**Background**

People who film themselves alone, in lessons, cooking clips or video calls, walk out of the picture. Our brand sells phone accessories online and wants a face-tracking phone holder for the desk. The phone's own camera and our app find the face. The holder takes its orders over Bluetooth and turns the phone to follow. Buyers set it up without help, and anything that arrives loose, wobbles or seems dead comes back to us.

**Goals**

- Hold phones 65 to 90 mm wide, about 8 mm thick and up to 265 g, upright or on their side.
- Follow a face all the way round, without end, at 30 degrees a second or more.
- Let the user tilt the phone at least 30 degrees forward and back, and stay where it is set.
- Run 50 hours away from the mains, moving about a fifth of that time.
- Be started and stopped on the holder itself, and show its state.

**Constraints**

- 200,000 a year. It is a low-priced product, so cost matters much.
- With no phone in it and no tilt, at most 105 mm wide and deep and 200 mm high.
- At most 350 g ready to run, since buyers carry it in a bag.
- It must stand and work with the heaviest phone at any setting, on desks up to 3 degrees off level.
- It must also fit a camera tripod with the usual 1/4-20 UNC screw, and come off again without opening up.
- Dry indoor use, handled daily.
- It must survive a 1 m drop in its parcel.
- The maker moulds and assembles small consumer goods. It buys from the usual suppliers of metalwork, castings, extrusions, rubber, springs, electronics, finishing and packaging.

The designer's answer:

## A heavy phone on a light stand

The phone weighs as much as the stand, and it sits high. I take 265 g and 160 mm tall as the worst case. Tilted to a 31 degree stop, its centre is about 52 mm in front of the pan axis. Phone, arm and clamp then load the tilt hinge with about 0.15 N m, and they bring the whole centre of mass 28 to 30 mm off the axis. That one case sizes the hinge, the pan drive and the feet.

## What turns, and what stands still

The whole body could turn on its base plate. The button and lights would then turn away from the user, and the foot would need a very wide bearing. Instead the bell-shaped body stands still and a 42 mm turntable pans on top. Motor, board and cells stay in the body, so no wire crosses the joint and the turning is endless.

A lithium cell with a charging port adds a charger and shipping rules, so I use three AA cells. Standing up, they would add 36 mm to the height (50.3 less 14.3) and take it to 217 mm with the clamp on its side. Lying side by side, they fit in the wide foot under the motor.

## Turning the phone

The motor is a bought 28 mm geared stepper, good for 0.034 N m at 5 V. Driving directly from cells run down to 3 V, it gives at best 0.034 × 0.6 = 0.020 N m. I estimate that the worst phone needs 0.010 N m on a level desk and 0.018 on a 3 degree slope, so direct drive has next to nothing in hand. A 20-tooth PA6 pinion on a 40-tooth acetal gear doubles the torque, less a tenth for losses. The motor then runs at 12 rpm and keeps about seven tenths of its torque, which leaves 0.034 × 0.6 × 0.7 × 1.8 = 0.026 N m at 3 V and 36 degrees a second.

The turntable runs in one 6802 bearing, 15 × 24 × 5 mm. The tipping moment puts only some 8 N on each side of its balls. A greased rib 0.4 mm above the cap's floor limits rocking. The top cap carries both bearing and motor, so one moulding sets the 15.1 mm gear centres. At rest the coils are off and the gear train holds.

## Tilt that stays put

An M4 screw squeezes the arm's two cheeks on acetal friction washers in the turntable's lug. At 350 N, about 300 N reach the washers: 2 × 300 N × 5 mm × 0.17 = 0.5 N m, against 0.15 needed. Plastic creeps, so a wave washer, pressed flat at first, takes up some of the slack later. I expect at least 0.2 N m to remain. The arm meets the lug's coned foot at 31 degrees each way. A stop at 37 degrees would let the phone's centre out to 60 mm, and the whole centre of mass to as much as 34 mm, past the edge of the feet.

The arm is ABS, 30 mm wide and 3 mm thick behind the clamp. It is loaded most just above the ledge that the phone stands on, where it is about 3.8 mm thick. The phone's side load, 1.3 N × 79 mm on a 72 mm³ section, gives 1.4 MPa there.

## Two sprung jaws in a short clamp

To pass 2.6 mm lips over a 90 mm phone, the jaws must open past 95 mm. To press firmly at 65 mm they must close further. I choose 56 to 100 mm, which is 22 mm of travel each. With the left and right rods in line with each other, half the clamp leaves 28 − 2.5 − 4 = 21.5 mm after end wall and shoe, less than the travel alone. So the right jaw's rods pass behind the left jaw's, with a 0.3 mm stainless plate between the layers. Each jaw has two 2.4 mm steel rods with compression springs, which grip with 7 N shut and 16 N wide open.

A knob with a 1/4-20 stud pulls the clamp against the arm. Loosened, it lets the clamp roll between upright and sideways.

## Feet that catch the load

Three pads sit flat on any desk, but with pads 14 mm long the tipping edge would be only 25 mm from the axis. Moved right out to the rim they would reach about 27 mm. Ballast to bring the load inside 25 mm would add some 75 g and break the weight limit. So the pads are 30 mm long and 6 mm wide, which puts their edge 38 × 0.5 + 12 × 0.87 + 3 = 32.4 mm out, past the load. They are turned 12 degrees from the rear, to clear the openings under the plate's hooks.

For sloping desks, six toes are moulded on the bottom plate's rim, 0.1 mm off the desk. They take the load 41 to 43 mm out, after half a degree.

## Cells, tripod and latch

The bottom plate twists off for the cells and also carries the brass tripod nut, so unscrewing a tripod would open it. A sprung latch in the battery tray stops that. At 2 N m its tooth carries 63 N, or 18 MPa on 4.5 × 0.8 mm, and 23 MPa if the plate hangs by its 0.2 mm of play. A sunk knob releases it.

## How the pieces are made

At this volume, steel moulds pay. Shell, cap, tray, plate, turntable, arm, clamp and jaws are ABS, with draft, and with slides only where holes or faces can't leave the mould straight. The pan gear, shoes, spring seats and friction washers are acetal, and the grips are silicone. Retainer, contacts and slide plate are stamped; rods, stud and clamp nut are headed; tripod nut and centre ring are turned. Motor, bearing, switch, plugs and screws are bought.

## Wiring, assembly and service

One board stands behind the button with the Bluetooth controller, coil transistors, switch and two lamps. Only its switch and sockets are in the model yet. The controller is one that takes at most 10 mA awake. It wakes 20 times a second to hear orders and stays awake while the motor runs, under three tenths of the time in all. One lamp lights at a time, at 2 mA. Five motor leads and two battery leads end in keyed plugs of different widths. The motor leads have a loop, so the tray can come out before its plug is pulled.

Bearing, turntable, gear and motor are built into the cap. This drive goes into the shell and is screwed from below. Button and tray follow, then arm, clamp and knob, and last cells and plate. Each jaw goes in as a loaded cartridge, so nobody has to hold back springs. With the plate off, four screws free the tray for repair.

## Check against the brief

- **Phone size, upright:** met, 56 to 94 mm wide from the front, and up to 100 mm if slid in from above. The lips begin 8.5 mm in front of the clamp's face.
- **Phone on its side:** met up to 2 × (64.4 − 13.2 − 9.5) = 83 mm wide with a light phone, and 77 mm with a heavy one. Above that the lower jaw rests on the ledge, and the phone sits off centre, and above 86 mm it must be slid in from the end; to be tested. Over 76 mm, the clamp is rolled before the phone goes in. A heavy phone may also sink about 3 mm on the springs, hence the 77 mm. An arm some 7 mm longer would clear 90 mm.
- **Pan:** met on paper, endless at 36 degrees a second against 30, with 0.026 N m against 0.018 at 3 V.
- **Tilt:** drawn 31 degrees each way against 30, but the spare degree is only 0.2 mm at the stop, no more than the hinge's play. The tolerances must be added up, and the foot's cone cut steeper if they use it up. Holding after years of creep is to be tested.
- **50 hours:** met on paper. The motor takes 0.18 A × 10 h = 1.8 Ah of roughly 2.5 Ah, which leaves about 14 mA for the electronics, whose supply is sized for 20 mA. At a steady 20 mA the cells would last only 2.5 Ah / (0.036 + 0.020 A) = 45 hours. With the controller asleep between orders and one dim lamp, the electronics average 10 × 0.3 + 2 = 5 mA, and the cells last 2.5 Ah / (0.036 + 0.005 A) = 61 hours. The sleep may slow the response and is to be tested. Cells a tenth weaker would leave only 9 mA, so one set must also be run for the full 50 hours.
- **Start, stop and state:** the button and its switch are drawn. State and Bluetooth aren't shown until lamps and controller are laid out on the board and tried.
- **Size:** met, 93 × 93 × 165.4 mm, and 181.4 mm high with the shut clamp on its side, against 105 × 105 × 200.
- **Weight:** met, under 350 g. The design figure is 261 g with cells; adding up the pieces gives nearer 305 g.
- **Standing:** to be tested. I work out that it tips at about 6 degrees of slope at full tilt. On a level desk the centre of mass stays inside the pads' 32.4 mm, at 28.3 mm if the holder weighs 305 g and 30 mm if it weighs 261 g, so by this sum it doesn't rock. But 2.4 mm is little in hand: the pads' give, and the plate's warp against the toes' 0.1 mm, have still to be worked out. On a desk 3 degrees off level it moves out by a further 5 mm or so, and a heavy phone tilted past about 27 degrees rocks the holder by half a degree as it pans. That keeps the weight low, but holders that wobble come back. Some 570 × 33.6 / 32.4 − 570 = 21 g of ballast low in the foot would just bring it to the pads' edge, or 50 g in the lighter holder, both within the weight limit. To be sure it needs more, and at 305 g the limit leaves 45 g. Room for it has still to be worked out. Or is the rocking on sloping desks acceptable to the brand?
- **Tripod:** thread met by a 1/4-20 nut 6.5 mm deep; the latch's 2 N m is to be tested.
- **Daily handling, indoors:** not shown. Tilting by hand against 0.5 N m puts about 6 MPa in the arm above the ledge; wear of hinge, jaws, button and latch is to be tested.
- **Parcel drop:** to be tested, once the parcel is designed.
- **Cost:** not costed; tools and pieces must be priced at 200,000 a year.

The model that follows has no ballast. Its release waits until one set of cells has lasted the 50 hours, the other tests above are passed, the sums, board, parcel and prices still missing are done, and either the brand has accepted the rocking on sloping desks or the ballast is built in.

design.py (build123d, millimetres) builds the pieces and their assembly, and ends with product, the parts list, where each made piece names the folder of its shop programs. Its other words: bodies: what moves as one, the first standing still; joins: how the copies of a body hold; joints: a tree, each at 0 in the pose drawn; after: joints that move first; holds_by: the pair that keeps a setting, or hand, or load; loose: taken away before the rest moves; stops: copies that meet at the end of a range; couples: gears, screws, belts and cables; followers: pushed along until they touch; springs: their two ends; cables: drawn only; order: each copy with the way it comes from, and how far; show: about six seconds of the product at work; comes_out: pulls right out; prop: only held or worked on; limbs: a latch, tab or flap that bends as part of its piece; carries: the load of its use; yearly: how many are made in a year; spec: the ratings, loads, sizes and flows of such a product; drives: what moves each axis; tools: tool points with their payload. Part 1 of 2:

FILE: design.py
"""Face-tracking phone holder: a motor pans the turntable; tilt, roll and the two sprung jaws are set by hand."""
from functools import cache
from math import acos, atan2, cos, degrees, hypot, pi, radians, sin, tan

from build123d import *


DRAFT = 1
LEAST_DRAFT = 0.6
WALL, SHELL_WALL = 2, 2.4
LAND = 2.9  # the length of a seat that grips, moulded without draft
ON_END = (Align.CENTER, Align.CENTER, Align.MIN)
CUT, KEEP = Mode.SUBTRACT, Mode.INTERSECT

# Axes
TILT_Y, TILT_Z, TILT = -1.5, 79.5, 31
ARM_L = 64.4  # tilt axis to roll axis
ARM_FACE = 11  # behind the tilt axis
GRIP_MIN, GRIP_MAX = 56, 100
PHONE_W, PHONE_H, PHONE_T = 70.9, 143.6, 7.7
TRAVEL = (GRIP_MAX - GRIP_MIN) / 2
OPENED = (PHONE_W - GRIP_MIN) / 2

# Standard parts
SCREW_D, SCREW_L, SCREW_PILOT, SCREW_CLEAR, SCREW_HEAD = 2.2, 6.5, 1.75, 2.5, 4.6  # tapping screw ST2.2
BIG_D, BIG_L, BIG_PILOT, BIG_CLEAR = 2.9, 9.5, 2.3, 3.2  # tapping screw ST2.9
EAR_SCREW_D, EAR_PILOT = 3.5, 2.8  # tapping screw ST3.5, as long as the ST2.9
UNC_D, UNC_PITCH = 6.35, 1.27  # 1/4-20 UNC, the tripod thread of ISO 1222
CELL_D, CELL_L, CELL_PITCH = 14.3, 50.3, 15  # AA, IEC LR6
BEARING_BORE, BEARING_D, BEARING_W = 15, 24, 5  # 6802

# Shell. Rows: height, then radii at even angles from the front round to the rear
BELL = [(0, 46.7, 46.7, 46.7), (5, 46.5, 46.5, 46.5), (10, 46.2, 46.2, 46.2), (15, 45.6, 45.5, 45.4), (20, 44.9, 44.4, 44.1),
        (25, 44, 42.9, 42.6), (30, 42.9, 41, 40.9), (35, 41.5, 38.8, 39.1), (40, 39.7, 36.5, 37.2), (45, 37.8, 34.3, 35.3),
        (50, 35.9, 32.6, 33.5), (55, 33.9, 31.4, 31.8), (60, 31.6, 30.5, 30.2), (65, 28.7, 29.5, 28.8), (70, 24.9, 28.2, 27.3)]
WAIST = [(15, 48.9, 47.4, 46.6, 46.4, 46.5), (20, 49.1, 46.1, 44.3, 44, 44), (25, 48.7, 44.6, 41.5, 41.3, 41.4),
         (30, 47.5, 43, 38.8, 38.4, 38.8), (35, 45.8, 41.2, 36.3, 35.8, 36.3), (40, 43.7, 39.4, 34.3, 33.7, 34.4),
         (45, 41.1, 37.7, 33, 32.4, 33), (50, 38.4, 36, 32.5, 31.6, 32), (55, 35.7, 34.3, 32.2, 31.1, 31.1),
         (60, 32.9, 32.7, 31.8, 30.8, 30.4), (65, 30.2, 31, 31.3, 30.9, 30)]
BASE_R, SEAM_Z, SEAM_GAP = 46.5, 4.6, 0.4
SHELL_Z = SEAM_Z + SEAM_GAP / 2
RIM_Z, RIM_SLOPE, RIM_EDGE, MOUTH_R = 67.5, 5, 0.7, 25.6  # the rim drops toward the front
SCREW_ANGLES = (30, 150, 210, 330)
LUG_Z, LUG_T, LUG_W, CAP_SCREW_R = 61.2, 1.8, 6, 23.3
TRAY_SCREW_R, TRAY_BOSS_Z, BOSS_D = 37.5, 18, 4.6

# Top cap, with the tongue that carries button and lights
TOP_Z, TOP_R, WELL_R = 70, 24.3, 21.3
BROW_SLOPE, FRONT_SLOPE, FRONT_R = 0.82, 0.395, 36.5  # radius lost a mm of height; radius at the button
TONGUE_W, TONGUE_Z, TONGUE_T, TONGUE_EDGE, NOTCH_Z = 15.4, 38.2, 1.5, 0.5, 63
BUTTON_W, BUTTON_H, BUTTON_Z, BUTTON_GAP, BUTTON_EDGE = 12, 15.8, 47.6, 0.3, 0.3
LIGHT_X, LIGHT_Z, LIGHT_D = 3.7, 58.3, 1.5
GUIDE_Y, GUIDE_ROD, GUIDE_BAR, GUIDE_BAR_T, GUIDE_BAR_H, GUIDE_SHOULDER, GUIDE_L = -25.3, 2, 1.3, 1.3, 2.2, 4.7, 6.4
HEEL_W, HEEL_T, HEEL_Y, HEEL_Z, HEEL_TOP = 15, 1.3, -39.4, 20, 26  # the fixed end of the button's tail
HEEL_RIB_X, HEEL_RIB_T, HEEL_POST_T = 4.9, 1.2, 1.4
DECK_Z, DECK_T = LUG_Z + LUG_T, 1.8
BEARING_Z = DECK_Z - BEARING_W
HUB_D, SHOULDER_D, RETAINER_T, RETAINER_SCREW_R = 27.6, 21.6, 0.8, 15.8
# The bearing's seats are moulded to size: each grips on a land, and eases off before it. With the mould's scatter they lie between a line fit
# and 1% of strain; they only centre the rings, which retainer and gear clamp.
SEAT_D, SPINDLE_D, SEAT_LEAD, SEAT_EASE = BEARING_D - 0.08, BEARING_BORE + 0.08, 0.4, 0.06
SEAT_Z = BEARING_Z + 0.15  # hub and spindle end short of the rings, so that retainer and gear always clamp them

# Pan drive
MODULE, GEAR_TEETH, PINION_TEETH, BACKLASH = 0.5, 40, 20, 0.1
CENTRES = MODULE * (GEAR_TEETH + PINION_TEETH) / 2 + 0.1  # room for run-out
MOTOR_Z, CAN_D, CAN_H, SHAFT_OFFSET, EAR_PITCH, EAR_W, EAR_T, EAR_HOLE = 46.8, 28, 19, 8, 35, 7, 0.8, 4.2  # 28BYJ-48
SHAFT_D, SHAFT_L, FLATS, FLATS_L, COVER_W, COVER_OUT = 5, 10, 3, 6, 14.6, 17
CAN_X = CENTRES - SHAFT_OFFSET
EARS = [(CAN_X, side * EAR_PITCH / 2) for side in (1, -1)]
EAR_RIB_ANGLES, EAR_PLAY, EAR_LEAD = (0, 160), 0.05, 0.5  # each ear lies between the toes of two ribs, which set the mesh
EAR_RIBS = [Pos(*ear) * Rot(0, 0, side * angle) for ear, side in zip(EARS, (1, -1)) for angle in EAR_RIB_ANGLES]
PINION_Z, PINION_W = MOTOR_Z + SHAFT_L - FLATS_L, 5.8
GEAR_Z, GEAR_W, GEAR_WEB, RACE_D = 52.2, 4, 1.8, 17.6
SPINDLE_BORE, KEY_W = 12, 1.5

# Turntable and tilt hinge
TABLE_R, TABLE_Z, TICKS, TICK_R = 21, 69, 24, 18.5
FOOT_R, FOOT_BLEND, EYE_R, EYE_W = 10.2, 0.6, 8, 17.5
EYE_HUB_D, EYE_POCKET_D, PIVOT_D, PIVOT_L = 7.4, 12.6, 4, 30
ARM_W, SLOT_W, ARM_T, ARM_TOP, LEDGE_Z, LEDGE_FRONT = 30, 21, 3, 13, 11.6, -13.9
LIP_Z, LIP_W, LEDGE_PAD_T, LEDGE_PEGS = 13.2, 2.9, 0.9, [(x, y) for x in (-6, 6) for y in (-6, 6)]
PLUG_D, PLUG_FLAT, PLUG_H, PLUG_SEAT_D, PLUG_SEAT_X = 18, 13, 3.3, 14.4, 12.1
PLUG_RING_D, PLUG_RING_W, PLUG_NOTCH = 12.4, 0.5, 1
FRICTION_D, FRICTION_T, FRICTION_LEAD = 15, 1.7, 0.5
FRICTION_SPIGOT, CHEEK_LEAD, COLLAR_D, WASHER_D = 2, 0.6, 11.2, 9
LOCKNUT_AF, NUT_X, HINGE_PRESS = 7, 11.6, 0.08  # the locknut and the friction washers are pressed in, so that they stay for the screw
KNOB_D, KNOB_L, KNOB_RIBS = 22.4, 9.3, 16
STUD_L, STUD_HEAD_Z, STUD_HEAD_H, STUD_AF, PILOT_D = 11.3, 3.5, 3, 9, 9.8

# Clamp. Its z runs forward from the arm's face
CLAMP_H, CLAMP_T, CLAMP_FACE, CLAMP_BACK = 33, 10.5, 24.4, 29
CLAMP_WALL, END_WALL, SPLIT, SLIDE_T, LANE = 1.3, 2.5, 5.4, 0.3, 3.8
LANE_END, CLAMP_END = GRIP_MIN / 2 - END_WALL, GRIP_MIN / 2 - 0.25
SPRING_SEAT_W, SPRING_SEAT_WALL, SEAT_EAR, SEAT_EAR_T, SEAT_PLAY = 18.6, 1.2, 1.3, 1, 0.1  # the spring seats are the clamp's end walls
ROD_D, ROD_V, ROD_HEAD_D, ROD_HEAD_H, ROD_SINK = 2.4, 6.6, 4.1, 0.9, 1.4
FRONT_ROD, REAR_ROD = SPLIT + LANE / 2, CLAMP_WALL + LANE / 2  # the right rods pass behind the left ones
SHOE_L, SHOE_W, SHOE_LUG, ROD_THREAD, ROD_PITCH, ROD_THREAD_L = 4, 3.5, 1, 2, 0.4, 4.8
SHOE_END, LUG_PAST = LANE_END - 0.5, 0.45  # the lug reaches past the rod's middle
JAW_SPRING_D, JAW_SPRING_WIRE, JAW_SPRING_L = 3.4, 0.4, LANE_END + SHOE_END - SHOE_L - OPENED
CLAMP_SCREWS, CLAMP_SEAT = [(x, y) for x in (-20, 20) for y in (-11.9, 11.9)], 2
RING_D, NOSE_D, NUT_AF, NUT_Z, NUT_TOP = 12, 7.6, 9, 1.6, 8.6
JAW_H, JAW_DEPTH, JAW_T, PAD_T, LIP, LIP_FROM = 43, 25.5, 7.5, 2, 2.6, 19
JAW_BACK, JAW_SHOULDER, HORN_V, NOTCH_V, NOTCH_IN, NOTCH_OUT = 30, 7.7, 13, 9.5, 14.7, 10.8
BLADE_W, BLADE_T, BLADE_L = 6, 3.4, 22.7  # the jaw's middle guide
JAW_PEGS, PEG_D = [(u, side * v) for u, v in ((22, 17), (10.5, 15.2)) for side in (1, -1)], 3

# Bottom plate and battery tray
PLATE_Z, FOOT_L, FOOT_W, FOOT_T, FOOT_CIRCLE = 0.7, 30, 6, 1, 38
# The heaviest phone at full tilt brings the centre of mass 30 off the axis, inside the pads' 32. On a sloping desk six toes on the plate's rim
# take the load, 41 to 43 out, after half a degree.
TOE_R, TOE_L, TOE_W, TOE_GAP, TOE_ANGLE = 44.2, 7, 1.6, 0.1, 44.5
DENT_D, DENT_DEPTH, DENT_R, DENT_ANGLE, PLATE_RIB_ANGLE = 12, 1.4, 26, 140, 50
TRIPOD_D, TRIPOD_L = 9, 6.5
TRAY_Z, TRAY_T, TRAY_R, BAY_WALL = 6.5, 1.8, 43.6, 1.6
HOOK_R, HOOK_T, HOOK_REACH, TWIST = 36, 2, 3, 20
HOOK_ANGLES, HOOK_WIDTHS = (12, 190), (7, 10)  # the wide hook can't pass the narrow entry by the latch, so the plate goes on one way only
# The bayonet's latch is a sprung strut in the tray's floor. Its square tooth stands before a lug of the plate and bears 2 N m, so a tripod
# unscrews with the plate shut. 5 N on its knob, which lies sunk in a slot of the plate, lift it clear.
LATCH_IN, LATCH_OUT, LATCH_ROOT, LATCH_FACE, LATCH_TIP, LATCH_SLIT = 25.7, 34, -11, 8.8, 9.8, 1.2
LATCH_CATCH, LATCH_RAMP, LATCH_LUG_T, LATCH_LUG_Z = 0.8, 25, 3, TRAY_Z - 0.2
LATCH_KNOB, LATCH_KNOB_D, LATCH_KNOB_Z = (28.5, 6.4), 5.4, PLATE_Z + 0.2
SCOOP_X, SCOOP_W, SCOOP_Z = 33.6, 18, 21.5  # room for a fingertip beside the first cell
CELL_Z, BAY_X, BAY_Y, SLOT_Y, BAY_Z = 16.7, 22.6, 27.5, 29.2, 24.1
ROOF_Z = BAY_Z + BAY_WALL
CONTACT_T, CONTACT_W, CONTACT_H, DIMPLE_D, DIMPLE_H, TAB_W = 0.4, 10, 13.4, 2.2, 0.7, 3
CELL_SPRING_D, CELL_SPRING_WIRE = 4.8, 0.5
PLUS_Y = SLOT_Y - CONTACT_T - DIMPLE_H
CELL_SPRING_L = SLOT_Y - CONTACT_T + PLUS_Y - CELL_L
CLIPS, GUSSET_X = [(-17, 4), (-2, 18)], 2.2

# Board. Its y is the height above BOARD_Z, its z points to the front
BOARD_W, BOARD_H, BOARD_T, BOARD_CORNER, BOARD_Y, BOARD_Z = 36, 34, 1, 5, -23, 26.5
BOARD_HOLES = [(-13, 6), (13, 6)]
SWITCH_H, SWITCH_TRAVEL = 5, 0.25
PIN_PITCH, PIN_HOLE, SOCKET_H, PLUG_OUT = 2, 0.75, 6, 8  # JST PH
MOTOR_SOCKET, CELL_SOCKET = (-9, 13.5), (-3, 4)


# ---------------------------------------------------------------- shared shapes
def polar(r, angle):
    return r * cos(radians(angle)), r * sin(radians(angle))


def mirrored(half):
    """A closed outline from its half above the x axis."""
    return [*half, *((x, -y) for x, y in reversed(half))]


def turned(*points):
    """A solid of revolution about z from (radius, height) corners."""
    with BuildPart() as solid:
        with BuildSketch(Plane.XZ):
            Polygon(*points, align=None)
        revolve()
    return solid.part


def post(d, root, tip, draft=LEAST_DRAFT):
    """A round post or core pin along z, d across at its tip and wider toward its root."""
    return turned((0, root), (d / 2 + abs(tip - root) * tan(radians(draft)), root), (d / 2, tip), (0, tip))


def pilot_hole(d, mouth, floor):
    """The cored hole for a tapping screw: d across at half its depth."""
    return post(d - abs(floor - mouth) * tan(radians(LEAST_DRAFT)), mouth, floor)


def block(x0, x1, y0, y1, root, tip, draft=LEAST_DRAFT, r=0):
    """A rib or pocket along z, with these sizes at its tip and wider toward its root."""
    with BuildPart() as solid:
        for z, grow in ((root, abs(tip - root) * tan(radians(draft))), (tip, 0)):
            with BuildSketch(Plane.XY.offset(z)) as section:
                with Locations(((x0 + x1) / 2, (y0 + y1) / 2)):
                    Rectangle(abs(x1 - x0) + 2 * grow, abs(y1 - y0) + 2 * grow)
                if r:
                    fillet(section.vertices(), r + grow)
        loft(ruled=True)
    return solid.part


def rounded(corners):
    """A flat outline from (x, y, radius) corners."""
    with BuildSketch() as outline:
        Polygon(*[c[:2] for c in corners], align=None)
        for x, y, r in corners:
            fillet(outline.vertices().sort_by_distance((x, y, 0))[0], r)
    return outline.sketch


def both_sides(right):
    """All corners of an outline from those on its +x side."""
    return right + [(-x, y, r) for x, y, r in reversed(right)]


def arc_band(r0, r1, start, end, z0, z1):
    """Part of a ring, between two angles."""
    with BuildPart() as band:
        with BuildSketch(Plane.XZ.rotated((0, 0, start))):
            Polygon((r0, z0), (r1, z0), (r1, z1), (r0, z1), align=None)
        revolve(revolution_arc=end - start)
    return band.part


def teeth(count):
    """Involute spur gear outline, 20 degrees, with a tooth on +x."""
    pitch = MODULE * count / 2
    base, tip, root = pitch * cos(radians(20)), pitch + MODULE, pitch - 1.25 * MODULE
    involute = lambda r: tan(acos(min(base / r, 1))) - acos(min(base / r, 1))
    half = lambda r: (pi / 2 / count - BACKLASH / 4 / pitch + involute(pitch) - involute(r)) * 180 / pi
    radii, step = (root, pitch - 0.7 * MODULE, pitch, pitch + MODULE / 2, tip), 360 / count
    with BuildSketch() as outline:
        with BuildLine():
            for at in (k * step for k in range(count)):
                Spline(*[polar(r, at - half(r)) for r in radii])
                Line(polar(tip, at - half(tip)), polar(tip, at + half(tip)))
                Spline(*[polar(r, at + half(r)) for r in reversed(radii)])
                Line(polar(root, at + half(root)), polar(root, at + step - half(root)))
        make_face()
    return outline.sketch


# ---------------------------------------------------------------- shell
def radius(row, angle):
    """The radius of a row at an angle (radians) from the front: a smooth, symmetric curve through its radii."""
    n = len(row) - 2
    end = lambda k: 0.5 if k in (0, n) else 1
    return sum(end(k) * cos(k * angle) * 2 / n * sum(end(j) * r * cos(k * j * pi / n) for j, r in enumerate(row[1:])) for k in range(n + 1))


def skin(level, angle):
    """The shell's outer radius at a row of BELL."""
    return min(radius(row, angle) for row in BELL + WAIST if row[0] == BELL[level][0])


def lofted(heights, radius_at):
    angles = [k * pi / 12 for k in range(24)]
    rings = [Wire([Edge.make_spline([Vector(radius_at(i, a) * sin(a), -radius_at(i, a) * cos(a), z) for a in angles],
                                    periodic=True, parameters=list(range(25)))]) for i, z in enumerate(heights)]
    return Solid.make_loft(rings)


def inner_radius(level, angle):
    low, high = max(level - 1, 0), min(level + 1, len(BELL) - 1)
    return skin(level, angle) - SHELL_WALL * hypot(1, (skin(low, angle) - skin(high, angle)) / (BELL[high][0] - BELL[low][0]))


@cache
def bell_room():
    return lofted([row[0] for row in BELL], inner_radius)


def under_rim(by=0):
    """All that lies under the shell's slanted rim."""
    return Solid.make_box(140, 140, 90).moved(Pos(0, 0, RIM_Z - by) * Rot(RIM_SLOPE, 0, 0) * Pos(-70, -70, -90))


@cache
def front_cone(depth, low=34):
    """The round surface of the cap's brow and tongue, or one that lies deeper."""
    brow = lambda z: TOP_R + BROW_SLOPE * (TOP_Z - z) - depth * hypot(1, BROW_SLOPE)
    front = lambda z: FRONT_R + FRONT_SLOPE * (BUTTON_Z - z) - depth * hypot(1, FRONT_SLOPE)
    knee = (brow(0) - front(0)) / (BROW_SLOPE - FRONT_SLOPE)
    with BuildPart() as cone:
        with BuildSketch(Plane.XZ) as profile:
            Polygon((0, low), (front(low), low), (front(knee), knee), (brow(TOP_Z), TOP_Z), (0, TOP_Z), align=None)
            fillet(profile.vertices().sort_by_distance((front(knee), knee, 0))[0], 15 - depth)
        revolve(axis=Axis.Z)
    return cone.part.rotate(Axis.Z, 90)


@cache
def tongue_prism(grow):
    """The tongue's outline, run out to the front: a U that flares into the rim."""
    r, waist = TONGUE_W / 2 + grow, TONGUE_Z + TONGUE_W / 2
    with BuildPart() as prism:
        with BuildSketch(Plane.XZ.offset(20)):
            with BuildLine():
                RadiusArc((0, waist - r), (r, waist), -r)
                Line((r, waist), (r + 0.25, 60.5))
                ThreePointArc((r + 0.25, 60.5), (r + 1.3, 63.8), (r + 4.8, 66))
                Polyline((r + 4.8, 66), (r + 4.9, TOP_Z + 2), (0, TOP_Z + 2))
                mirror(about=Plane.YZ)
            make_face()
        extrude(amount=30)
    return prism.part


def button_prism(grow, draft=0):
    with BuildPart() as prism:
        with BuildSketch(Plane.XZ.offset(26)):
            with Locations((0, BUTTON_Z)):
                SlotOverall(BUTTON_H + 2 * grow, BUTTON_W + 2 * grow, rotation=90)
        extrude(amount=17, taper=draft)
    return prism.part


def light_holes(d):
    with BuildPart() as holes:
        with BuildSketch(Plane.XZ.offset(27)):
            with Locations((-LIGHT_X, LIGHT_Z), (LIGHT_X, LIGHT_Z)):
                Circle(d / 2)
        extrude(amount=8)
    return holes.part


def shell_mouth(low):
    """The top opening, and the notches under the tongue, through which the light guide comes down with the cap."""
    with BuildPart() as mouth:
        add(tongue_prism(0))
        split(bisect_by=Plane.XY.offset(NOTCH_Z))
        add(turned((0, low), (MOUTH_R - 0.1 + (low - DECK_Z) / 40, low), (MOUTH_R + 0.15, DECK_Z + 10), (0, DECK_Z + 10)))
        half = LIGHT_X + GUIDE_BAR_H / 2 + 0.5
        add(block(-half, half, -FRONT_R, 2 - MOUTH_R, TOP_Z, LIGHT_Z - GUIDE_BAR_H / 2 - 0.2, DRAFT))
    return mouth.part


@cache
def make_shell():
    heights = [row[0] for row in BELL]
    with BuildPart() as scoop:
        with Locations((0, 0, WAIST[0][0] + 0.5)):
            Box(120, 120, WAIST[-1][0] - WAIST[0][0] - 1, align=ON_END)
        add(lofted([row[0] for row in WAIST], lambda i, a: radius(WAIST[i], a)), mode=CUT)
    with BuildPart() as backing:  # the wall behind the tongue
        add(tongue_prism(1.6))
        add(front_cone(2 * TONGUE_T), mode=CUT)
    with BuildPart() as inside:  # what stands inside the wall
        for angle in SCREW_ANGLES:
            with Locations(Rot(0, 0, angle)):
                add(block(WELL_R - 0.3, 33, -LUG_W / 2, LUG_W / 2, TOP_Z + 1, LUG_Z))
                add(block(TRAY_SCREW_R, BASE_R, -0.6, 0.6, 30, TRAY_BOSS_Z + 1))
                with Locations((TRAY_SCREW_R, 0)):
                    add(post(BOSS_D - 0.2, 45, TRAY_BOSS_Z))
        for side in (1, -1):  # two ribs, with a step that seats the button's heel
            add(block(side * HEEL_RIB_X, side * (HEEL_RIB_X + HEEL_RIB_T), -BASE_R, HEEL_Y + 1.5, BUTTON_Z - BUTTON_H / 2, HEEL_Z))
        add(block(-HEEL_W / 2, HEEL_W / 2, HEEL_Y, -TOP_R, HEEL_Z - 1, HEEL_TOP, 0), mode=CUT)
        add(block(-HEEL_RIB_X, HEEL_RIB_X, -BASE_R - 1, -TOP_R, HEEL_Z - 1, HEEL_TOP, 0), mode=CUT)
    with BuildPart() as room:
        add(bell_room())
        add(under_rim(WALL), mode=KEEP)
        add(inside.part, mode=CUT)
        add(backing.part, mode=CUT)
    with BuildPart() as recess:
        add(tongue_prism(0))
        add(front_cone(TONGUE_T), mode=CUT)
    with BuildPart() as shell:
        add(lofted(heights, lambda i, a: radius(BELL[i], a)))
        add(scoop.part, mode=CUT)
        add(under_rim(), mode=KEEP)
        fillet(shell.faces().sort_by(Axis.Z)[-1].edges(), RIM_EDGE)
        add(recess.part, mode=CUT)
        round_tongue = lambda e: e.bounding_box().min.Z > TONGUE_Z - 1 and e.bounding_box().max.Y < -TOP_R
        fillet(shell.faces().sort_by(SortBy.AREA)[-1].edges().filter_by(round_tongue), TONGUE_EDGE)
        split(bisect_by=Plane.XY.offset(SHELL_Z))
        add(room.part, mode=CUT)
        add(shell_mouth(DECK_Z), mode=CUT)
        add(button_prism(BUTTON_GAP), mode=CUT)
        for angle in SCREW_ANGLES:
            with Locations(polar(CAP_SCREW_R, angle)):
                add(post(SCREW_CLEAR, LUG_Z - 1, DECK_Z + 1, 0), mode=CUT)
            with Locations(polar(TRAY_SCREW_R, angle)):
                add(pilot_hole(SCREW_PILOT, TRAY_BOSS_Z - 1, TRAY_BOSS_Z + 8), mode=CUT)
    return shell.part


def cap_well():
    """The turntable's well, with the cores of the motor's posts."""
    with BuildPart() as well:
        add(post(2 * WELL_R - 0.1, TOP_Z + 1, DECK_Z + DECK_T, DRAFT))
        with Locations(*EARS):
            add(post(2 * EAR_SCREW_D - 3, DECK_Z + DECK_T + 1, MOTOR_Z + BIG_L + 1.5), mode=Mode.ADD)
    return well.part


@cache
def make_top_cap():
    with BuildPart() as below:  # the brow lies on the shell's rim; only the tongue and the spigot reach lower
        add(under_rim())
        add(tongue_prism(-0.15), mode=CUT)
        add(post(2 * MOUTH_R - 0.6, TOP_Z, DECK_Z), mode=CUT)
    with BuildPart() as hollow:
        add(front_cone(TONGUE_T))
        split(bisect_by=Plane.XY.offset(TOP_Z - 2.6), keep=Keep.BOTTOM)
        add(post(2 * WELL_R + 3.4, TOP_Z, DECK_Z), mode=CUT)
    with BuildPart() as cap:
        add(front_cone(0))
        add(below.part, mode=CUT)
        add(hollow.part, mode=CUT)
        add(button_prism(BUTTON_GAP), mode=CUT)
        add(light_holes(LIGHT_D), mode=CUT)
        # Screw bosses, bearing hub and motor posts
        add(post(HUB_D, DECK_Z + 1, SEAT_Z, DRAFT))
        with Locations(*[polar(CAP_SCREW_R, a) for a in SCREW_ANGLES]):
            add(post(BOSS_D - 0.4, TOP_Z - 2, DECK_Z))
        with Locations((0, RETAINER_SCREW_R), (0, -RETAINER_SCREW_R)):
            add(post(BOSS_D, DECK_Z + 1, SEAT_Z, DRAFT))
        with Locations(*EAR_RIBS):  # their toes locate the motor's ears, and have a lead-in
            add(block(0, EAR_W / 2 + 1.2, -0.6, 0.6, DECK_Z + 1, MOTOR_Z - EAR_T - EAR_LEAD))
            add(block(-1, EAR_W / 2 + EAR_PLAY, -1, 1, MOTOR_Z - 2, MOTOR_Z, 0), mode=CUT)
            add(block(-1, EAR_W / 2 + EAR_PLAY, -1, 1, MOTOR_Z - 2, MOTOR_Z - EAR_T, 35), mode=CUT)
        with Locations(*EARS):
            add(post(2 * EAR_SCREW_D, DECK_Z + 1, MOTOR_Z))
            add(pilot_hole(EAR_PILOT, MOTOR_Z - 1, MOTOR_Z + BIG_L), mode=CUT)
        add(cap_well(), mode=CUT)
        seat = SEAT_D / 2
        bore = [(seat + SEAT_LEAD, SEAT_Z), (seat + SEAT_EASE, SEAT_Z + SEAT_LEAD), (seat, DECK_Z - LAND), (seat, DECK_Z)]
        add(turned((0, SEAT_Z), *bore, (SHOULDER_D / 2, DECK_Z), (SHOULDER_D / 2 - 0.15, TOP_Z), (0, TOP_Z)), mode=CUT)
        with Locations(*[polar(CAP_SCREW_R, a) for a in SCREW_ANGLES]):
            add(pilot_hole(SCREW_PILOT, DECK_Z - 1, DECK_Z + 5.5), mode=CUT)
        with Locations((0, RETAINER_SCREW_R), (0, -RETAINER_SCREW_R)):
            add(pilot_hole(SCREW_PILOT, BEARING_Z - 1, DECK_Z + DECK_T + 0.5), mode=CUT)
    return cap.part


SWITCH_Y, STEM_GAP = BOARD_Y - BOARD_T - SWITCH_H, 0.35  # the gap keeps the switch open whatever the tolerances
FLANGE_DEPTH, FLANGE_T, FLANGE = 2 * TONGUE_T, 1, 0.9
TAIL_W, TAIL_BENDS_Z, HEEL_LUG = 8, 32.5, 1.2  # the tail is the button's own return spring


def tail_surface(depth):
    """All that lies behind a surface which follows the tongue at some depth, and then drops straight to the button's heel."""
    with BuildPart() as behind:
        add(front_cone(depth, HEEL_Z - 10))
        split(bisect_by=Plane.XZ.offset((FLANGE_DEPTH - depth) / FLANGE_T * HEEL_T - HEEL_Y), keep=Keep.BOTTOM)
    return behind.part


@cache
def make_button():
    with BuildPart() as flange:
        add(button_prism(FLANGE))
        add(block(-TAIL_W / 2, TAIL_W / 2, -BASE_R, -TOP_R, HEEL_TOP, BUTTON_Z, 0))
        add(block(-HEEL_W / 2, HEEL_W / 2, -BASE_R, -TOP_R, HEEL_Z, HEEL_TOP, 0))
        add(tail_surface(FLANGE_DEPTH), mode=KEEP)
    with BuildPart() as hollow:
        add(button_prism(-1.2, LEAST_DRAFT))
        add(front_cone(1.1), mode=KEEP)
    with BuildPart() as button:
        add(button_prism(0.08, LEAST_DRAFT))
        add(front_cone(-0.4), mode=KEEP)
        fillet(button.faces().sort_by(Axis.Y)[0].edges(), BUTTON_EDGE)
        add(flange.part)
        add(tail_surface(FLANGE_DEPTH + FLANGE_T), mode=CUT)
        add(hollow.part, mode=CUT)
        with Locations(Location((0, 0, BUTTON_Z), (90, 0, 0))):  # the stem that presses the switch
            add(post(2.2, FRONT_R - 0.4, STEM_GAP - SWITCH_Y))
        with BuildSketch(Plane.XY.offset(HEEL_Z + 0.5)):  # two lugs centre the heel between the shell's ribs and grip there
            out, tip = HEEL_RIB_X + 0.02, HEEL_Y - HEEL_LUG
            Polygon((out - HEEL_LUG, HEEL_Y), (out - HEEL_LUG, tip), (out - 0.3, tip), (out, tip + 0.4), (out, HEEL_Y), align=None)
            mirror(about=Plane.YZ)
        extrude(amount=HEEL_TOP - HEEL_Z - 1, dir=(0, 0, 1))
    return button.part


def front_y(depth, z):
    """Where a surface at some depth under the tongue crosses the middle plane."""
    return depth * hypot(1, FRONT_SLOPE) - FRONT_R - FRONT_SLOPE * (BUTTON_Z - z)


def make_light_guide():
    """Its tips are pressed into the tongue's holes up to their shoulders; the board's lamps stand close behind it."""
    with BuildPart() as guide:
        with Locations((-LIGHT_X, 0), (LIGHT_X, 0)):
            rod, tip = GUIDE_ROD / 2, LIGHT_D / 2 + 0.03
            add(turned((0, 0), (rod, 0), (rod, GUIDE_SHOULDER), (tip, GUIDE_SHOULDER), (tip, GUIDE_L - 0.3), (tip - 0.2, GUIDE_L), (0, GUIDE_L)))
        with BuildSketch(Plane.XY.offset(GUIDE_BAR)):
            SlotCenterToCenter(2 * LIGHT_X, GUIDE_BAR_H)
        extrude(amount=GUIDE_BAR_T)
    return guide.part


# ---------------------------------------------------------------- bottom plate, tray and contacts
HOOK_Z, HOOK_END = TRAY_Z + TRAY_T + 0.2, HOOK_R + HOOK_T + HOOK_REACH
FOOT_ANGLES = (12, 132, 252)  # from the rear, clear of the hooks' windows
FEET = [Rot(0, 0, a) * Pos(0, FOOT_CIRCLE) for a in FOOT_ANGLES]
TOES = [Rot(0, 0, 90 + a + side * TOE_ANGLE) for a in FOOT_ANGLES for side in (1, -1)]
HOOKS = [(Rot(0, 0, angle), width) for angle, width in zip(HOOK_ANGLES, HOOK_WIDTHS)]


def sector(inner, outer, width, root, tip):
    """A short piece of a ring on +x, with draft from its tip to its root."""
    grow = abs(tip - root) * tan(radians(DRAFT))
    with BuildPart() as piece:
        add(turned((inner - grow, root), (outer + grow, root), (outer, tip), (inner, tip)), rotation=(0, 0, 180))
        add(block(inner - 2, outer + 2, -width / 2, width / 2, root, tip), mode=KEEP)
    return piece.part


def hook_window(width):
    """The opening under a bayonet hook."""
    return sector(HOOK_R + HOOK_T, HOOK_END + 0.3, width + 0.6, 0, HOOK_Z)


LATCH_WAIST_Z = PLATE_Z + DENT_DEPTH


def latch_slot(z, flare):
    """The plate's slot for the latch's knob, from its waist to a height z.."""
    with BuildPart() as slot:
        for level, grow in ((LATCH_WAIST_Z, 0), (z, abs(z - LATCH_WAIST_Z) * tan(radians(flare)))):
            with BuildSketch(Plane.XY.offset(level)):
                with BuildLine(mode=Mode.PRIVATE) as way:
                    CenterArc((0, 0), hypot(*LATCH_KNOB), degrees(atan2(LATCH_KNOB[1], LATCH_KNOB[0])), TWIST)
                SlotArc(way.wire(), LATCH_KNOB_D + 0.8 + 2 * grow)
        loft(ruled=True)
    return slot.part


@cache
def make_bottom_plate():
    floor, rim, spigot = PLATE_Z + SHELL_WALL, SEAM_Z - SEAM_GAP / 2, TRAY_R + 0.1
    cell_rest = CELL_Z - CELL_D / 2 - 0.3
    with BuildPart() as plate:
        with BuildSketch(Plane.XZ) as profile:
            Polygon((0, PLATE_Z), (BASE_R - 0.1, PLATE_Z), (BASE_R, rim), (spigot, rim), (spigot - 0.1, TRAY_Z), (spigot - 1.5, TRAY_Z),
                    (spigot - 1.6, floor + 0.8), (spigot - 2.4, floor), (0, floor), align=None)
            fillet(profile.vertices().sort_by_distance((BASE_R, PLATE_Z, 0))[0], 3.2)
        revolve()
        # Tripod boss, the ring that backs the cells, ribs and bayonet hooks
        add(post(TRIPOD_D + 5, floor - 1, cell_rest, DRAFT), rotation=(0, 0, 30))
        add(turned((17.8, floor - 1), (19.2, floor - 1), (19.1, cell_rest), (17.9, cell_rest)))
        with PolarLocations(0, 6, PLATE_RIB_ANGLE):
            add(block(TRIPOD_D / 2 + 1, spigot - 1, -0.55, 0.55, floor - 1, TRAY_Z - 0.8))
        for place, width in HOOKS:
            with Locations(place):
                add(sector(HOOK_R, HOOK_END, width, floor - 1, HOOK_Z + TRAY_T))
                add(hook_window(width), mode=CUT)
        # The latch's lug and slot, two finger dents and the toes
        add(block(LATCH_KNOB[0] + 1, HOOK_R - 0.8, LATCH_FACE + 0.15, LATCH_FACE + 0.15 + LATCH_LUG_T, floor - 1, LATCH_LUG_Z))
        add([latch_slot(TRAY_Z, DRAFT), latch_slot(0, 45)], mode=CUT)
        with PolarLocations(DENT_R, 2, DENT_ANGLE):
            add(post(DENT_D + 2, floor - 0.5, floor + DENT_DEPTH - 0.4, 30))
            add(post(DENT_D - 2, 0, PLATE_Z + DENT_DEPTH, 30), mode=CUT)
        with Locations(*TOES):
            add(sector(TOE_R - TOE_W, TOE_R, TOE_L, PLATE_Z + 0.6, TOE_GAP))
        with Locations((0, 0, PLATE_Z)):  # moulded round the nut
            add([make_tripod_nut(), post(UNC_D + 0.5, -1, TRIPOD_L, 0), post(TRIPOD_D, -1, TRIPOD_CHAMFER, 0)], mode=CUT)
        with BuildSketch():
            with Locations(*FEET):
                SlotOverall(FOOT_L + 0.4, FOOT_W + 0.4)
        extrude(amount=FOOT_T, mode=CUT)
    return plate.part


def make_foot_pad():
    with BuildPart() as pad:
        with BuildSketch():
            SlotOverall(FOOT_L, FOOT_W)
        extrude(amount=FOOT_T)
    return pad.part


TRIPOD_CHAMFER, TRIPOD_GROOVE_D, TRIPOD_GROOVE_W = 0.3, 8, 1.5


def make_tripod_nut():
    with BuildPart() as nut:
        Cylinder(TRIPOD_D / 2, TRIPOD_L, align=ON_END)
        chamfer(nut.edges().filter_by(GeomType.CIRCLE), TRIPOD_CHAMFER)
        with BuildSketch(Plane.XY.offset(TRIPOD_L / 2)):  # the plate fills this groove
            Circle(TRIPOD_D)
            Circle(TRIPOD_GROOVE_D / 2, mode=CUT)
        extrude(amount=TRIPOD_GROOVE_W / 2, both=True, mode=CUT)
        Hole(UNC_D / 2)
    return nut.part


# Contacts: the x of each one's middle, its width, and the end of the bay that it lies in
CONTACTS = [(end * x, width, end) for end in (1, -1) for x, width in ((-CELL_PITCH / 2, CELL_PITCH + CONTACT_W), (CELL_PITCH, CONTACT_W))]


def tab_slots():
    return [block(x - TAB_W / 2 - 0.25, x + TAB_W / 2 + 0.25, end * (SLOT_Y - 1), end * SLOT_Y, BAY_Z - 0.4, ROOF_Z + 0.2, 0) for x, _, end in CONTACTS]


def finger_scoop(wall, root):
    half = SCOOP_W / 2 + wall
    return block(-SCOOP_X - wall, 0, -half, half, root, SCOOP_Z + wall, r=half - 2)


@cache
def make_battery_tray():
    floor, cup_top = TRAY_Z + TRAY_T, TRAY_BOSS_Z - 1.6
    with BuildPart() as hood:
        add(block(-BAY_X - BAY_WALL, BAY_X + BAY_WALL, -SLOT_Y - 1.5, SLOT_Y + 1.5, TRAY_Z, ROOF_Z))
        fillet(hood.edges().group_by(Axis.Z)[-1].filter_by(Axis.Y), 5)
        add(finger_scoop(1.5, TRAY_Z))
    with BuildPart() as bay:
        add(block(-BAY_X, BAY_X, -BAY_Y, BAY_Y, TRAY_Z - 1, BAY_Z))
        fillet(bay.edges().group_by(Axis.Z)[-1].filter_by(Axis.Y), 5 - BAY_WALL)
        add(finger_scoop(0, TRAY_Z - 1))
        for x in (-CELL_PITCH / 2, CELL_PITCH / 2):  # ribs between the cells
            add(block(x - 0.55, x + 0.55, -BAY_Y + 4, BAY_Y - 4, BAY_Z + 1, BAY_Z - 4.5), mode=CUT)
        for x, width, end in CONTACTS:  # the slots' lips keep a reversed cell's flat end off the plus contact
            add(block(x - width / 2, x + width / 2, end * (SLOT_Y - 0.6), end * SLOT_Y, TRAY_Z - 1, BAY_Z - 0.4))
            add(block(x - width / 2 + 1, x + width / 2 - 1, end * (BAY_Y - 1), end * (SLOT_Y - 0.5), TRAY_Z - 1, BAY_Z - 0.4))
    with BuildPart() as tray:
        add(post(2 * TRAY_R, TRAY_Z, floor, 0))
        add(hood.part)
        with Locations(*[polar(TRAY_SCREW_R, a) for a in SCREW_ANGLES]):  # cups that take the shell's bosses
            add(post(SCREW_HEAD + 3, TRAY_Z, TRAY_BOSS_Z + 0.7))
            add(post(BOSS_D, TRAY_BOSS_Z + 1, TRAY_BOSS_Z, 15), mode=CUT)
            add(post(SCREW_HEAD + 0.4, TRAY_Z - 1, cup_top), mode=CUT)
            add(post(SCREW_CLEAR, cup_top - 1, TRAY_BOSS_Z + 1, 0), mode=CUT)
        for x, y in BOARD_HOLES:  # pillars for the board, which stands on their toes
            add(block(x - 2.1, x + 2.1, BOARD_Y - BOARD_T - 0.3, BOARD_Y + 7, BAY_Z, BOARD_Z + y + 2.4))
            add(block(x - 3, x + 3, BOARD_Y - 3, BOARD_Y, BOARD_Z, BOARD_Z + y + 3, 0), mode=CUT)
            add(block(x - 0.9, x + 0.9, BOARD_Y + 1.2, BOARD_Y + 5.6, BAY_Z - 1, BOARD_Z + y - 2.6), mode=CUT)
            with Locations(Location((x, BOARD_Y, BOARD_Z + y), (90, 0, 0))):
                add(pilot_hole(SCREW_PILOT, 1, -6.1), mode=CUT)
        for z, deep, thick in ((BAY_Z + 1, 8, 1.6), (BUTTON_Z + 1, 2, 1.1)):  # a gusset backs the switch
            with BuildSketch(Plane.XY.offset(z)):
                with Locations((GUSSET_X, BOARD_Y)):
                    Rectangle(thick, deep, align=(Align.CENTER, Align.MIN))
        loft(ruled=True)
        for (x, y), angle in zip(CLIPS, (0, -70)):  # forks that hold the minus lead
            with Locations(Location((x, y, 0), (0, 0, angle))):
                for side in (1, -1):
                    add(block(side * 0.65, side * 1.85, -1.5, 1.5, ROOF_Z - 1, ROOF_Z + 2.8))
        # A post wedges the button's heel into its seat, and the post's toe keeps it from dropping
        back, half = HEEL_Y + HEEL_T + 0.02, HEEL_POST_T / 2
        add(block(-half, half, HEEL_Y - 0.2, -SLOT_Y, TRAY_Z + 1, HEEL_Z - 0.2))
        add(block(-half, half, back, -SLOT_Y, TRAY_Z + 1, ROOF_Z))
        chamfer(tray.edges().filter_by(Axis.X).sort_by_distance((0, back, ROOF_Z))[0], 1)
        add(bay.part, mode=CUT)
        add(tab_slots(), mode=CUT)
        # Bayonet: entry and track
        for place, width in HOOKS:
            half, through = degrees((width / 2 + 0.2) / HOOK_R), (TRAY_Z - 1, floor + 1)
            entry = -TWIST - half - 0.4
            with Locations(place):
                add(arc_band(HOOK_R - 0.25, HOOK_R + HOOK_T + 0.35, entry, half, *through), mode=CUT)
                add(arc_band(HOOK_R, HOOK_END + 0.5, entry, -TWIST + half + 0.4, *through), mode=CUT)
        # Latch: the strut, its tooth, which the closing plate lifts by a ramp, and its knob
        with BuildSketch(Plane.XY.offset(TRAY_Z)):
            with Locations((LATCH_IN - LATCH_SLIT, LATCH_ROOT)):
                Rectangle(HOOK_R - LATCH_IN + LATCH_SLIT, LATCH_TIP + LATCH_SLIT - LATCH_ROOT, align=(Align.MIN, Align.MIN))
            with Locations((LATCH_IN, LATCH_ROOT)):
                Rectangle(LATCH_OUT - LATCH_IN, LATCH_TIP - LATCH_ROOT, align=(Align.MIN, Align.MIN), mode=CUT)
        extrude(amount=TRAY_T, mode=CUT)
        with BuildSketch(Plane.YZ.offset(LATCH_KNOB[0])):
            low = LATCH_LUG_Z - LATCH_CATCH
            Polygon((LATCH_FACE - 1 - (TRAY_Z - low) / tan(radians(LATCH_RAMP)), TRAY_Z), (LATCH_FACE - 1, low), (LATCH_FACE, low), (LATCH_FACE, TRAY_Z), align=None)
        extrude(amount=LATCH_OUT - LATCH_KNOB[0])
        with Locations(LATCH_KNOB):
            add(post(LATCH_KNOB_D, TRAY_Z, LATCH_KNOB_Z))
            add(post(LATCH_KNOB_D - 2.8, floor + 1, LATCH_KNOB_Z + 1.5), mode=CUT)
    return tray.part


CONTACT_TOP = BAY_Z - 0.4 - CELL_Z  # over its cell's axis
FOLD_Y, FOLD_R, FOLD_L, TAB_HOLE = ROOF_Z - CELL_Z - CONTACT_T, CONTACT_T, 3.4, 1.2
TAB_END = FOLD_Y + pi / 2 * (FOLD_R + CONTACT_T / 2) + FOLD_L  # in the flat


def contact_outline(dimples, tab_end=TAB_END):
    half, low = (max(dimples) - min(dimples) + CONTACT_W) / 2 - 0.2, CONTACT_TOP - CONTACT_H
    return both_sides([(half, low, 1), (half, CONTACT_TOP, 1), (TAB_W / 2, CONTACT_TOP, 0.3), (TAB_W / 2, tab_end, 0.3)])


def flat_contact(dimples, eye):
    with BuildPart() as plate:
        extrude(rounded(contact_outline(dimples)), amount=CONTACT_T)
        with Locations(*[(x, 0, CONTACT_T) for x in dimples]):
            Cone(DIMPLE_D / 2 + DIMPLE_H, DIMPLE_D / 2, DIMPLE_H, align=ON_END)
        with Locations(*[(x, 0, 0) for x in dimples]):
            Cone(DIMPLE_D / 2 + DIMPLE_H, DIMPLE_D / 2, DIMPLE_H, align=ON_END, mode=CUT)
        if eye:  # for the lead
            with Locations((0, TAB_END - TAB_W / 2)):
                Hole(TAB_HOLE / 2)
    return plate.part


def contact(dimples, eye):
    """The contact as fitted: its tab is folded down on the bay's roof.."""
    bend_z = CONTACT_T + FOLD_R
    with BuildPart() as plate:
        add(flat_contact(dimples, eye))
        split(bisect_by=Plane.XZ.offset(-FOLD_Y))
        revolve(plate.faces().sort_by(Axis.Y)[-1], Axis((0, FOLD_Y, bend_z), (1, 0, 0)), 90)
        with BuildSketch(Plane.XZ.offset(-FOLD_Y - FOLD_R)) as tab:
            Polygon((-TAB_W / 2, bend_z), (TAB_W / 2, bend_z), (TAB_W / 2, bend_z + FOLD_L), (-TAB_W / 2, bend_z + FOLD_L), align=None)
            fillet(tab.vertices().group_by(Axis.Y)[-1], 0.3)
            if eye:
                with Locations((0, bend_z + FOLD_L - TAB_W / 2)):
                    Circle(TAB_HOLE / 2, mode=CUT)
        extrude(amount=-CONTACT_T)
    return plate.part


BRIDGE_DIMPLES = (-CELL_PITCH / 2, CELL_PITCH / 2)


def make_bridge_contact():
    return contact(BRIDGE_DIMPLES, eye=False)


def make_terminal_contact():
    return contact((0,), eye=True)


def coil(d, wire, length):
    with BuildPart() as spring:
        Cylinder(d / 2, length, align=ON_END)
        Hole(d / 2 - wire)
    return spring.part


def make_contact_spring():
    return coil(CELL_SPRING_D, CELL_SPRING_WIRE, CELL_SPRING_L)


def pins(at, ways):
    return [(at[0] + (k - (ways - 1) / 2) * PIN_PITCH, at[1]) for k in range(ways)]


BOARD_OUTLINE = [(-BOARD_W / 2, 0), (BOARD_W / 2, 0), (BOARD_W / 2, BOARD_H - 2 * BOARD_CORNER), (BOARD_W / 2 - BOARD_CORNER, BOARD_H),
                 (-BOARD_W / 2 + BOARD_CORNER, BOARD_H), (-BOARD_W / 2, BOARD_H - 2 * BOARD_CORNER)]


def make_board():
    with BuildPart() as board:
        with BuildSketch():
            Polygon(*BOARD_OUTLINE, align=None)
            with Locations(*BOARD_HOLES):
                Circle(SCREW_CLEAR / 2, mode=CUT)
            with Locations(*pins(MOTOR_SOCKET, 5), *pins(CELL_SOCKET, 2)):
                Circle(PIN_HOLE / 2, mode=CUT)
        extrude(amount=BOARD_T)
    return board.part


# ---------------------------------------------------------------- pan
def retainer_outline():
    r, ear = HUB_D / 2, SCREW_HEAD / 2 + 0.8
    corner, neck = polar(r / cos(radians(33)), 33), (r - ear * cos(radians(66))) / sin(radians(66))
    upper = [(*corner, r - 0.1), (ear, neck, 1), (ear, RETAINER_SCREW_R + ear, ear - 0.1)]
    return both_sides([(x, -y, r) for x, y, r in reversed(upper)] + upper)


def make_bearing_retainer():
    with BuildPart() as retainer:
        extrude(rounded(retainer_outline()), amount=RETAINER_T)
        Hole(SHOULDER_D / 2)
        with Locations((0, RETAINER_SCREW_R), (0, -RETAINER_SCREW_R)):
            Hole(SCREW_CLEAR / 2)
    return retainer.part


EYE_WEB, FOOT_Z = 2, TILT_Z - FOOT_R * tan(radians(TILT))


@cache
def make_turntable():
    under, seat, collar = TABLE_Z - WALL, SPINDLE_D / 2, SPINDLE_D / 2 + 0.3
    rock = DECK_Z + DECK_T + 0.4  # a greased rib limits rocking
    spindle = [(seat - SEAT_LEAD, SEAT_Z), (seat - SEAT_EASE, SEAT_Z + SEAT_LEAD), (seat, DECK_Z - LAND), (seat, DECK_Z)]
    with BuildPart() as pockets:
        add(post(SPINDLE_BORE - 0.45, BEARING_Z - 1, TABLE_Z + 2.4, DRAFT))
        add(post(2 * BIG_D, TABLE_Z + 3, SEAT_Z), mode=CUT)
        add(block(-KEY_W / 2, KEY_W / 2, -seat, seat, TABLE_Z + 3, SEAT_Z), mode=CUT)
        add(pilot_hole(BIG_PILOT, BEARING_Z - 1, TABLE_Z + 1))
    with BuildPart() as foot:  # its cone stops the arm
        top = TILT_Z - 5 * tan(radians(TILT))
        add(turned((0, under + 1), (FOOT_R + 0.1, under + 1), (FOOT_R, FOOT_Z), (5, top), (0, top)))
        fillet(foot.edges().filter_by(GeomType.CIRCLE).sort_by(Axis.Z)[1], FOOT_BLEND)
    with BuildPart() as table:
        add(turned((0, SEAT_Z), *spindle, (collar, DECK_Z), (collar + 0.1, under),
                   (TABLE_R - 1.7, under), (TABLE_R - 1.5, rock), (TABLE_R - 0.5, rock), (TABLE_R - 0.3, under), (TABLE_R, under),
                   (TABLE_R, TABLE_Z - 0.4), (TABLE_R - 0.4, TABLE_Z), (15.8, TABLE_Z), (15, TABLE_Z - 0.4), (0, TABLE_Z - 0.4)))
        with Locations((0, TILT_Y)):
            add(foot.part)
        with BuildSketch(Plane.YZ):
            with Locations((TILT_Y, TILT_Z)):
                Circle(EYE_R)
                Polygon((-EYE_R, 0), (-EYE_R - 0.15, under + 1 - TILT_Z), (EYE_R + 0.15, under + 1 - TILT_Z), (EYE_R, 0), align=None)
        extrude(amount=EYE_W / 2, both=True)
        for side in (1, -1):  # flats for the friction washers
            add(block(side * EYE_W / 2, side * TABLE_R, -TABLE_R, TABLE_R, TILT_Z - FRICTION_D / 2 - 0.2, TILT_Z, 0), mode=CUT)
        for side in (90, -90):  # cored from both sides
            with Locations(Location((0, TILT_Y, TILT_Z), (0, side, 0))):
                rim, face = EYE_POCKET_D / 2, EYE_W / 2
                add(turned((EYE_HUB_D / 2 + 0.15, EYE_WEB / 2), (rim - 0.15, EYE_WEB / 2), (rim, face - FRICTION_SPIGOT), (rim, face - 0.3), (rim + 0.3, face),
                           (EYE_HUB_D / 2, face)), mode=CUT)
                add(post(PIVOT_D + 0.15, EYE_W / 2, 0), mode=CUT)
        with PolarLocations(0, 8, 22.5):  # ribs that stand on the bearing's inner ring
            add(block(seat - 0.8, RACE_D / 2, -0.7, 0.7, under + 0.5, DECK_Z))
        add(pockets.part, mode=CUT)
        add(block(-2, 2, TILT_Y - FOOT_R + 1.6, -collar - 0.25, under - 1, TABLE_Z + 2, DRAFT, 0.5), mode=CUT)  # cores the foot
        with BuildSketch(Plane.XY.offset(TABLE_Z)):
            with PolarLocations(TICK_R, TICKS):
                Rectangle(1.8, 0.6)
        extrude(amount=-0.25, mode=CUT)
    return table.part


SPIGOT_H = 2.5


@cache
def make_pan_gear():
    top = BEARING_Z - GEAR_Z
    with BuildPart() as gear:
        extrude(teeth(GEAR_TEETH), amount=GEAR_W)
        add(post(RACE_D, GEAR_W, top, 0))
        spigot = SPINDLE_BORE / 2 - 0.08
        add(turned((spigot - 1.5, top), (spigot, top), (spigot, top + SPIGOT_H - 0.4), (spigot - 0.4, top + SPIGOT_H), (spigot - 1.5, top + SPIGOT_H)))
        add(block(-KEY_W / 2 - 0.07, KEY_W / 2 + 0.07, -spigot - 1, spigot + 1, top + SPIGOT_H, top, 2), mode=CUT)  # takes the spindle's two ribs
        add(post(RACE_D - 3.2, 0, top - GEAR_WEB, DRAFT), mode=CUT)
        Hole(BIG_CLEAR / 2)
    return gear.part


@cache
def make_pinion():
    with BuildPart() as pinion:
        extrude(teeth(PINION_TEETH), amount=PINION_W)
        with BuildSketch():
            Circle(SHAFT_D / 2 - 0.02)
            Rectangle(SHAFT_D, FLATS - 0.06, mode=KEEP)
        extrude(amount=PINION_W, mode=CUT)
        chamfer(pinion.faces().sort_by(Axis.Z)[0].inner_wires()[0].edges(), 0.3)
    return pinion.part


# ---------------------------------------------------------------- arm, about the tilt axis
ARM_BACK, ARM_EDGE = ARM_FACE + ARM_T, 0.7
HOLLOW_Y, HOLLOW_Z, CHEEK_LOW = 10.4, 9.4, (0, -9.6)
COLLAR_X = ARM_W / 2 - 0.6


def ledge_trough(side):
    """Half of the seat of the ledge pad, behind the lip."""
    return block(-LIP_Z - 0.5, -LEDGE_Z, LEDGE_FRONT + LIP_W, ARM_FACE - 0.7, side * ARM_W / 2, 0).rotate(Axis.Y, 90)

def arm_slot():
    """The slot between the cheeks, the hollow over it and the holes for the pad's pegs."""
    with BuildPart() as slot:
        add(block(-SLOT_W / 2 + 0.1, SLOT_W / 2 - 0.1, -20, 20, -12, HOLLOW_Z))
        add(block(-SLOT_W / 2, SLOT_W / 2, -19, 19, -12, CHEEK_LOW[1] + CHEEK_LEAD / tan(radians(20)), 20))  # leads the cheeks over the friction washers
        with BuildSketch(Plane.YZ):
            Polygon((HOLLOW_Y, 0), (25, 0), (25, 15), (HOLLOW_Y - 0.2, 15), align=None)
            Polygon((-HOLLOW_Y, 0), (0.2 - HOLLOW_Y, 15), (-25, 15), (-25, 0), align=None)
        extrude(amount=ARM_W, both=True, mode=CUT)
        with Locations(*LEDGE_PEGS):
            add(post(PEG_D, HOLLOW_Z - 1, LEDGE_Z, 0))
    return slot.part


@cache
def make_arm():
    top = ARM_L + ARM_TOP
    with BuildPart() as arm:
        with BuildSketch(Plane.YZ):
            with BuildLine():
                Polyline((ARM_BACK, 52), (ARM_BACK, top), (ARM_FACE, top), (ARM_FACE, LIP_Z + 0.3), (LEDGE_FRONT, LIP_Z), (-12.4, 0))
                Spline((-12.4, 0), (-10.1, -4.4), (-6, -8), CHEEK_LOW, tangents=((0.13, -1), (1, 0)))
                Spline(CHEEK_LOW, (5.7, -7.5), (12.3, 0), (14.4, 8), (15.1, 21), tangents=((1, 0), (0, 1)))
                Spline((15.1, 21), (ARM_BACK, 52), tangents=((0, 1), (0, 1)))
            make_face()
        extrude(amount=ARM_W / 2, both=True)
        fillet(arm.edges().filter_by(Axis.Y).group_by(Axis.Z)[-1], 12)
        flanks = [e for e in arm.edges() if abs(e.center().X) > 1 or e.center().Z > top - 1]
        fillet([e for e in flanks if e.bounding_box().size.X + e.bounding_box().size.Z > 1], ARM_EDGE)
        add([ledge_trough(1), ledge_trough(-1)], mode=CUT)
        add(arm_slot(), mode=CUT)
        for side in (90, -90):  # seats of the plugs
            with Locations(Rot(0, side, 0)):
                add(post(PLUG_SEAT_D, ARM_W, PLUG_SEAT_X, 0), mode=CUT)
                add(post(COLLAR_D, PLUG_SEAT_X, COLLAR_X, 0))
        # One collar centres the screw's washers, the other grips the locknut; both have a lead-in
        with Locations(Rot(0, -90, 0)):
            pilot = WASHER_D / 2 + 0.15
            add(turned((0, PLUG_SEAT_X), (pilot, PLUG_SEAT_X), (pilot, COLLAR_X - 0.6), (pilot + 0.3, COLLAR_X), (0, COLLAR_X)), mode=CUT)
        for x, grow in ((NUT_X, 0), (COLLAR_X - 0.6, 0), (COLLAR_X, 0.35)):
            with BuildSketch(Plane.YZ.offset(x)):
                RegularPolygon((LOCKNUT_AF - HINGE_PRESS) / 2 + grow, 6, major_radius=False)
        loft(ruled=True, mode=CUT)
        Cylinder(PIVOT_D / 2 + 0.1, ARM_W, rotation=(0, 90, 0), mode=CUT)
        with Locations((0, ARM_FACE, ARM_L)):
            Cylinder(PILOT_D / 2 + 0.1, 4 * ARM_T, rotation=(90, 0, 0), mode=CUT)
    return arm.part


@cache
def make_ledge_pad():
    front, back, half = LEDGE_FRONT + LIP_W + 0.1, ARM_FACE - 0.8, ARM_W / 2 - 0.2
    top, edge = LEDGE_Z + LEDGE_PAD_T, LEDGE_Z - half * tan(radians(LEAST_DRAFT))
    with BuildPart() as pad:
        with BuildSketch(Plane.XZ.offset(-back)):
            Polygon((-half, edge), (0, LEDGE_Z), (half, edge), (half, top), (-half, top), align=None)
        extrude(amount=back - front)
        with BuildSketch(Plane.XY.offset(top)):  # non-slip dimples
            with Locations((0, (front + back) / 2)):
                with GridLocations(3, 3, 9, 7):
                    Rectangle(1.5, 1.5, rotation=45)
        extrude(amount=-0.2, mode=CUT)
        with Locations(*LEDGE_PEGS):
            peg = PEG_D / 2 + 0.05  # with a barb under the ledge
            add(turned((0, HOLLOW_Z - 0.9), (peg - 0.4, HOLLOW_Z - 0.9), (peg + 0.3, HOLLOW_Z - 0.2), (peg + 0.3, HOLLOW_Z), (peg, HOLLOW_Z), (peg, top - 0.4), (0, top - 0.4)))
    return pad.part


def make_friction_washer():
    rim, tip = (EYE_POCKET_D + HINGE_PRESS) / 2, -FRICTION_SPIGOT
    with BuildPart() as washer:
        Cylinder(FRICTION_D / 2, FRICTION_T, align=ON_END)
        chamfer(washer.edges().group_by(Axis.Z)[-1], FRICTION_LEAD)  # leads the arm's cheeks on
        add(turned((rim - 1.2, 0), (rim - 1.2, tip), (rim - 0.3, tip), (rim, tip + 0.4), (rim, 0)))  # pressed into the lug's pocket
        Hole(PIVOT_D / 2 + 0.15)
    return washer.part


def make_hinge_plug():
    spigot, deep = PLUG_SEAT_D / 2 + 0.2, ARM_W / 2 - PLUG_SEAT_X - 0.3
    with BuildPart() as plug:
        with BuildSketch(Plane.XZ):
            with BuildLine():
                RadiusArc((PLUG_D / 2, 0), (PLUG_FLAT / 2, PLUG_H), -3.4)
                Polyline((PLUG_FLAT / 2, PLUG_H), (0, PLUG_H), (0, PLUG_H - 1.2), (spigot - 1.5, PLUG_H - 1.2), (spigot - 1.4, -deep),
                         (spigot - 0.4, -deep), (spigot, 0.7 - deep), (spigot, 0), (PLUG_D / 2, 0))
            make_face()
        revolve()
        ring, half = PLUG_RING_D / 2, PLUG_RING_W / 2  # a fine ring round the flat, with a notch at its foot
        add(turned((ring - half, PLUG_H), (ring - half / 2, PLUG_H - 0.3), (ring + half / 2, PLUG_H - 0.3), (ring + half, PLUG_H)), mode=CUT)
        add(block(ring - half - 0.1, ring + PLUG_NOTCH, -PLUG_NOTCH / 2, PLUG_NOTCH / 2, PLUG_H + 1, PLUG_H - 0.6, 3), mode=CUT)
    return plug.part


def make_stud():
    with BuildPart() as stud:
        add(turned((0, -STUD_L), (UNC_D / 2 - 0.8, -STUD_L), (UNC_D / 2, 0.8 - STUD_L), (UNC_D / 2, STUD_HEAD_Z), (0, STUD_HEAD_Z)))
        with BuildSketch(Plane.XY.offset(STUD_HEAD_Z)):
            RegularPolygon(STUD_AF / 2, 6, major_radius=False)
        extrude(amount=STUD_HEAD_H)
    return stud.part


@cache
def knob_body():
    core = KNOB_D / 2 - 0.9
    with BuildPart() as knob:
        add(turned((0, 0), (core, 0), (core - 0.15, KNOB_L - 0.6), (core - 0.75, KNOB_L), (0, KNOB_L)))
        with PolarLocations(0, KNOB_RIBS):
            add(block(core - 1.5, KNOB_D / 2 - 0.1, -0.95, 0.95, 0, KNOB_L - 0.9, r=0.6))
        add(turned((6.9, 0), (7.05, KNOB_L - WALL), (core - 1.8, KNOB_L - WALL), (core - 1.65, 0)), mode=CUT)
    return knob.part


def make_knob():
    with BuildPart() as knob:
        add(knob_body())
        add(make_stud(), mode=CUT)
    return knob.part
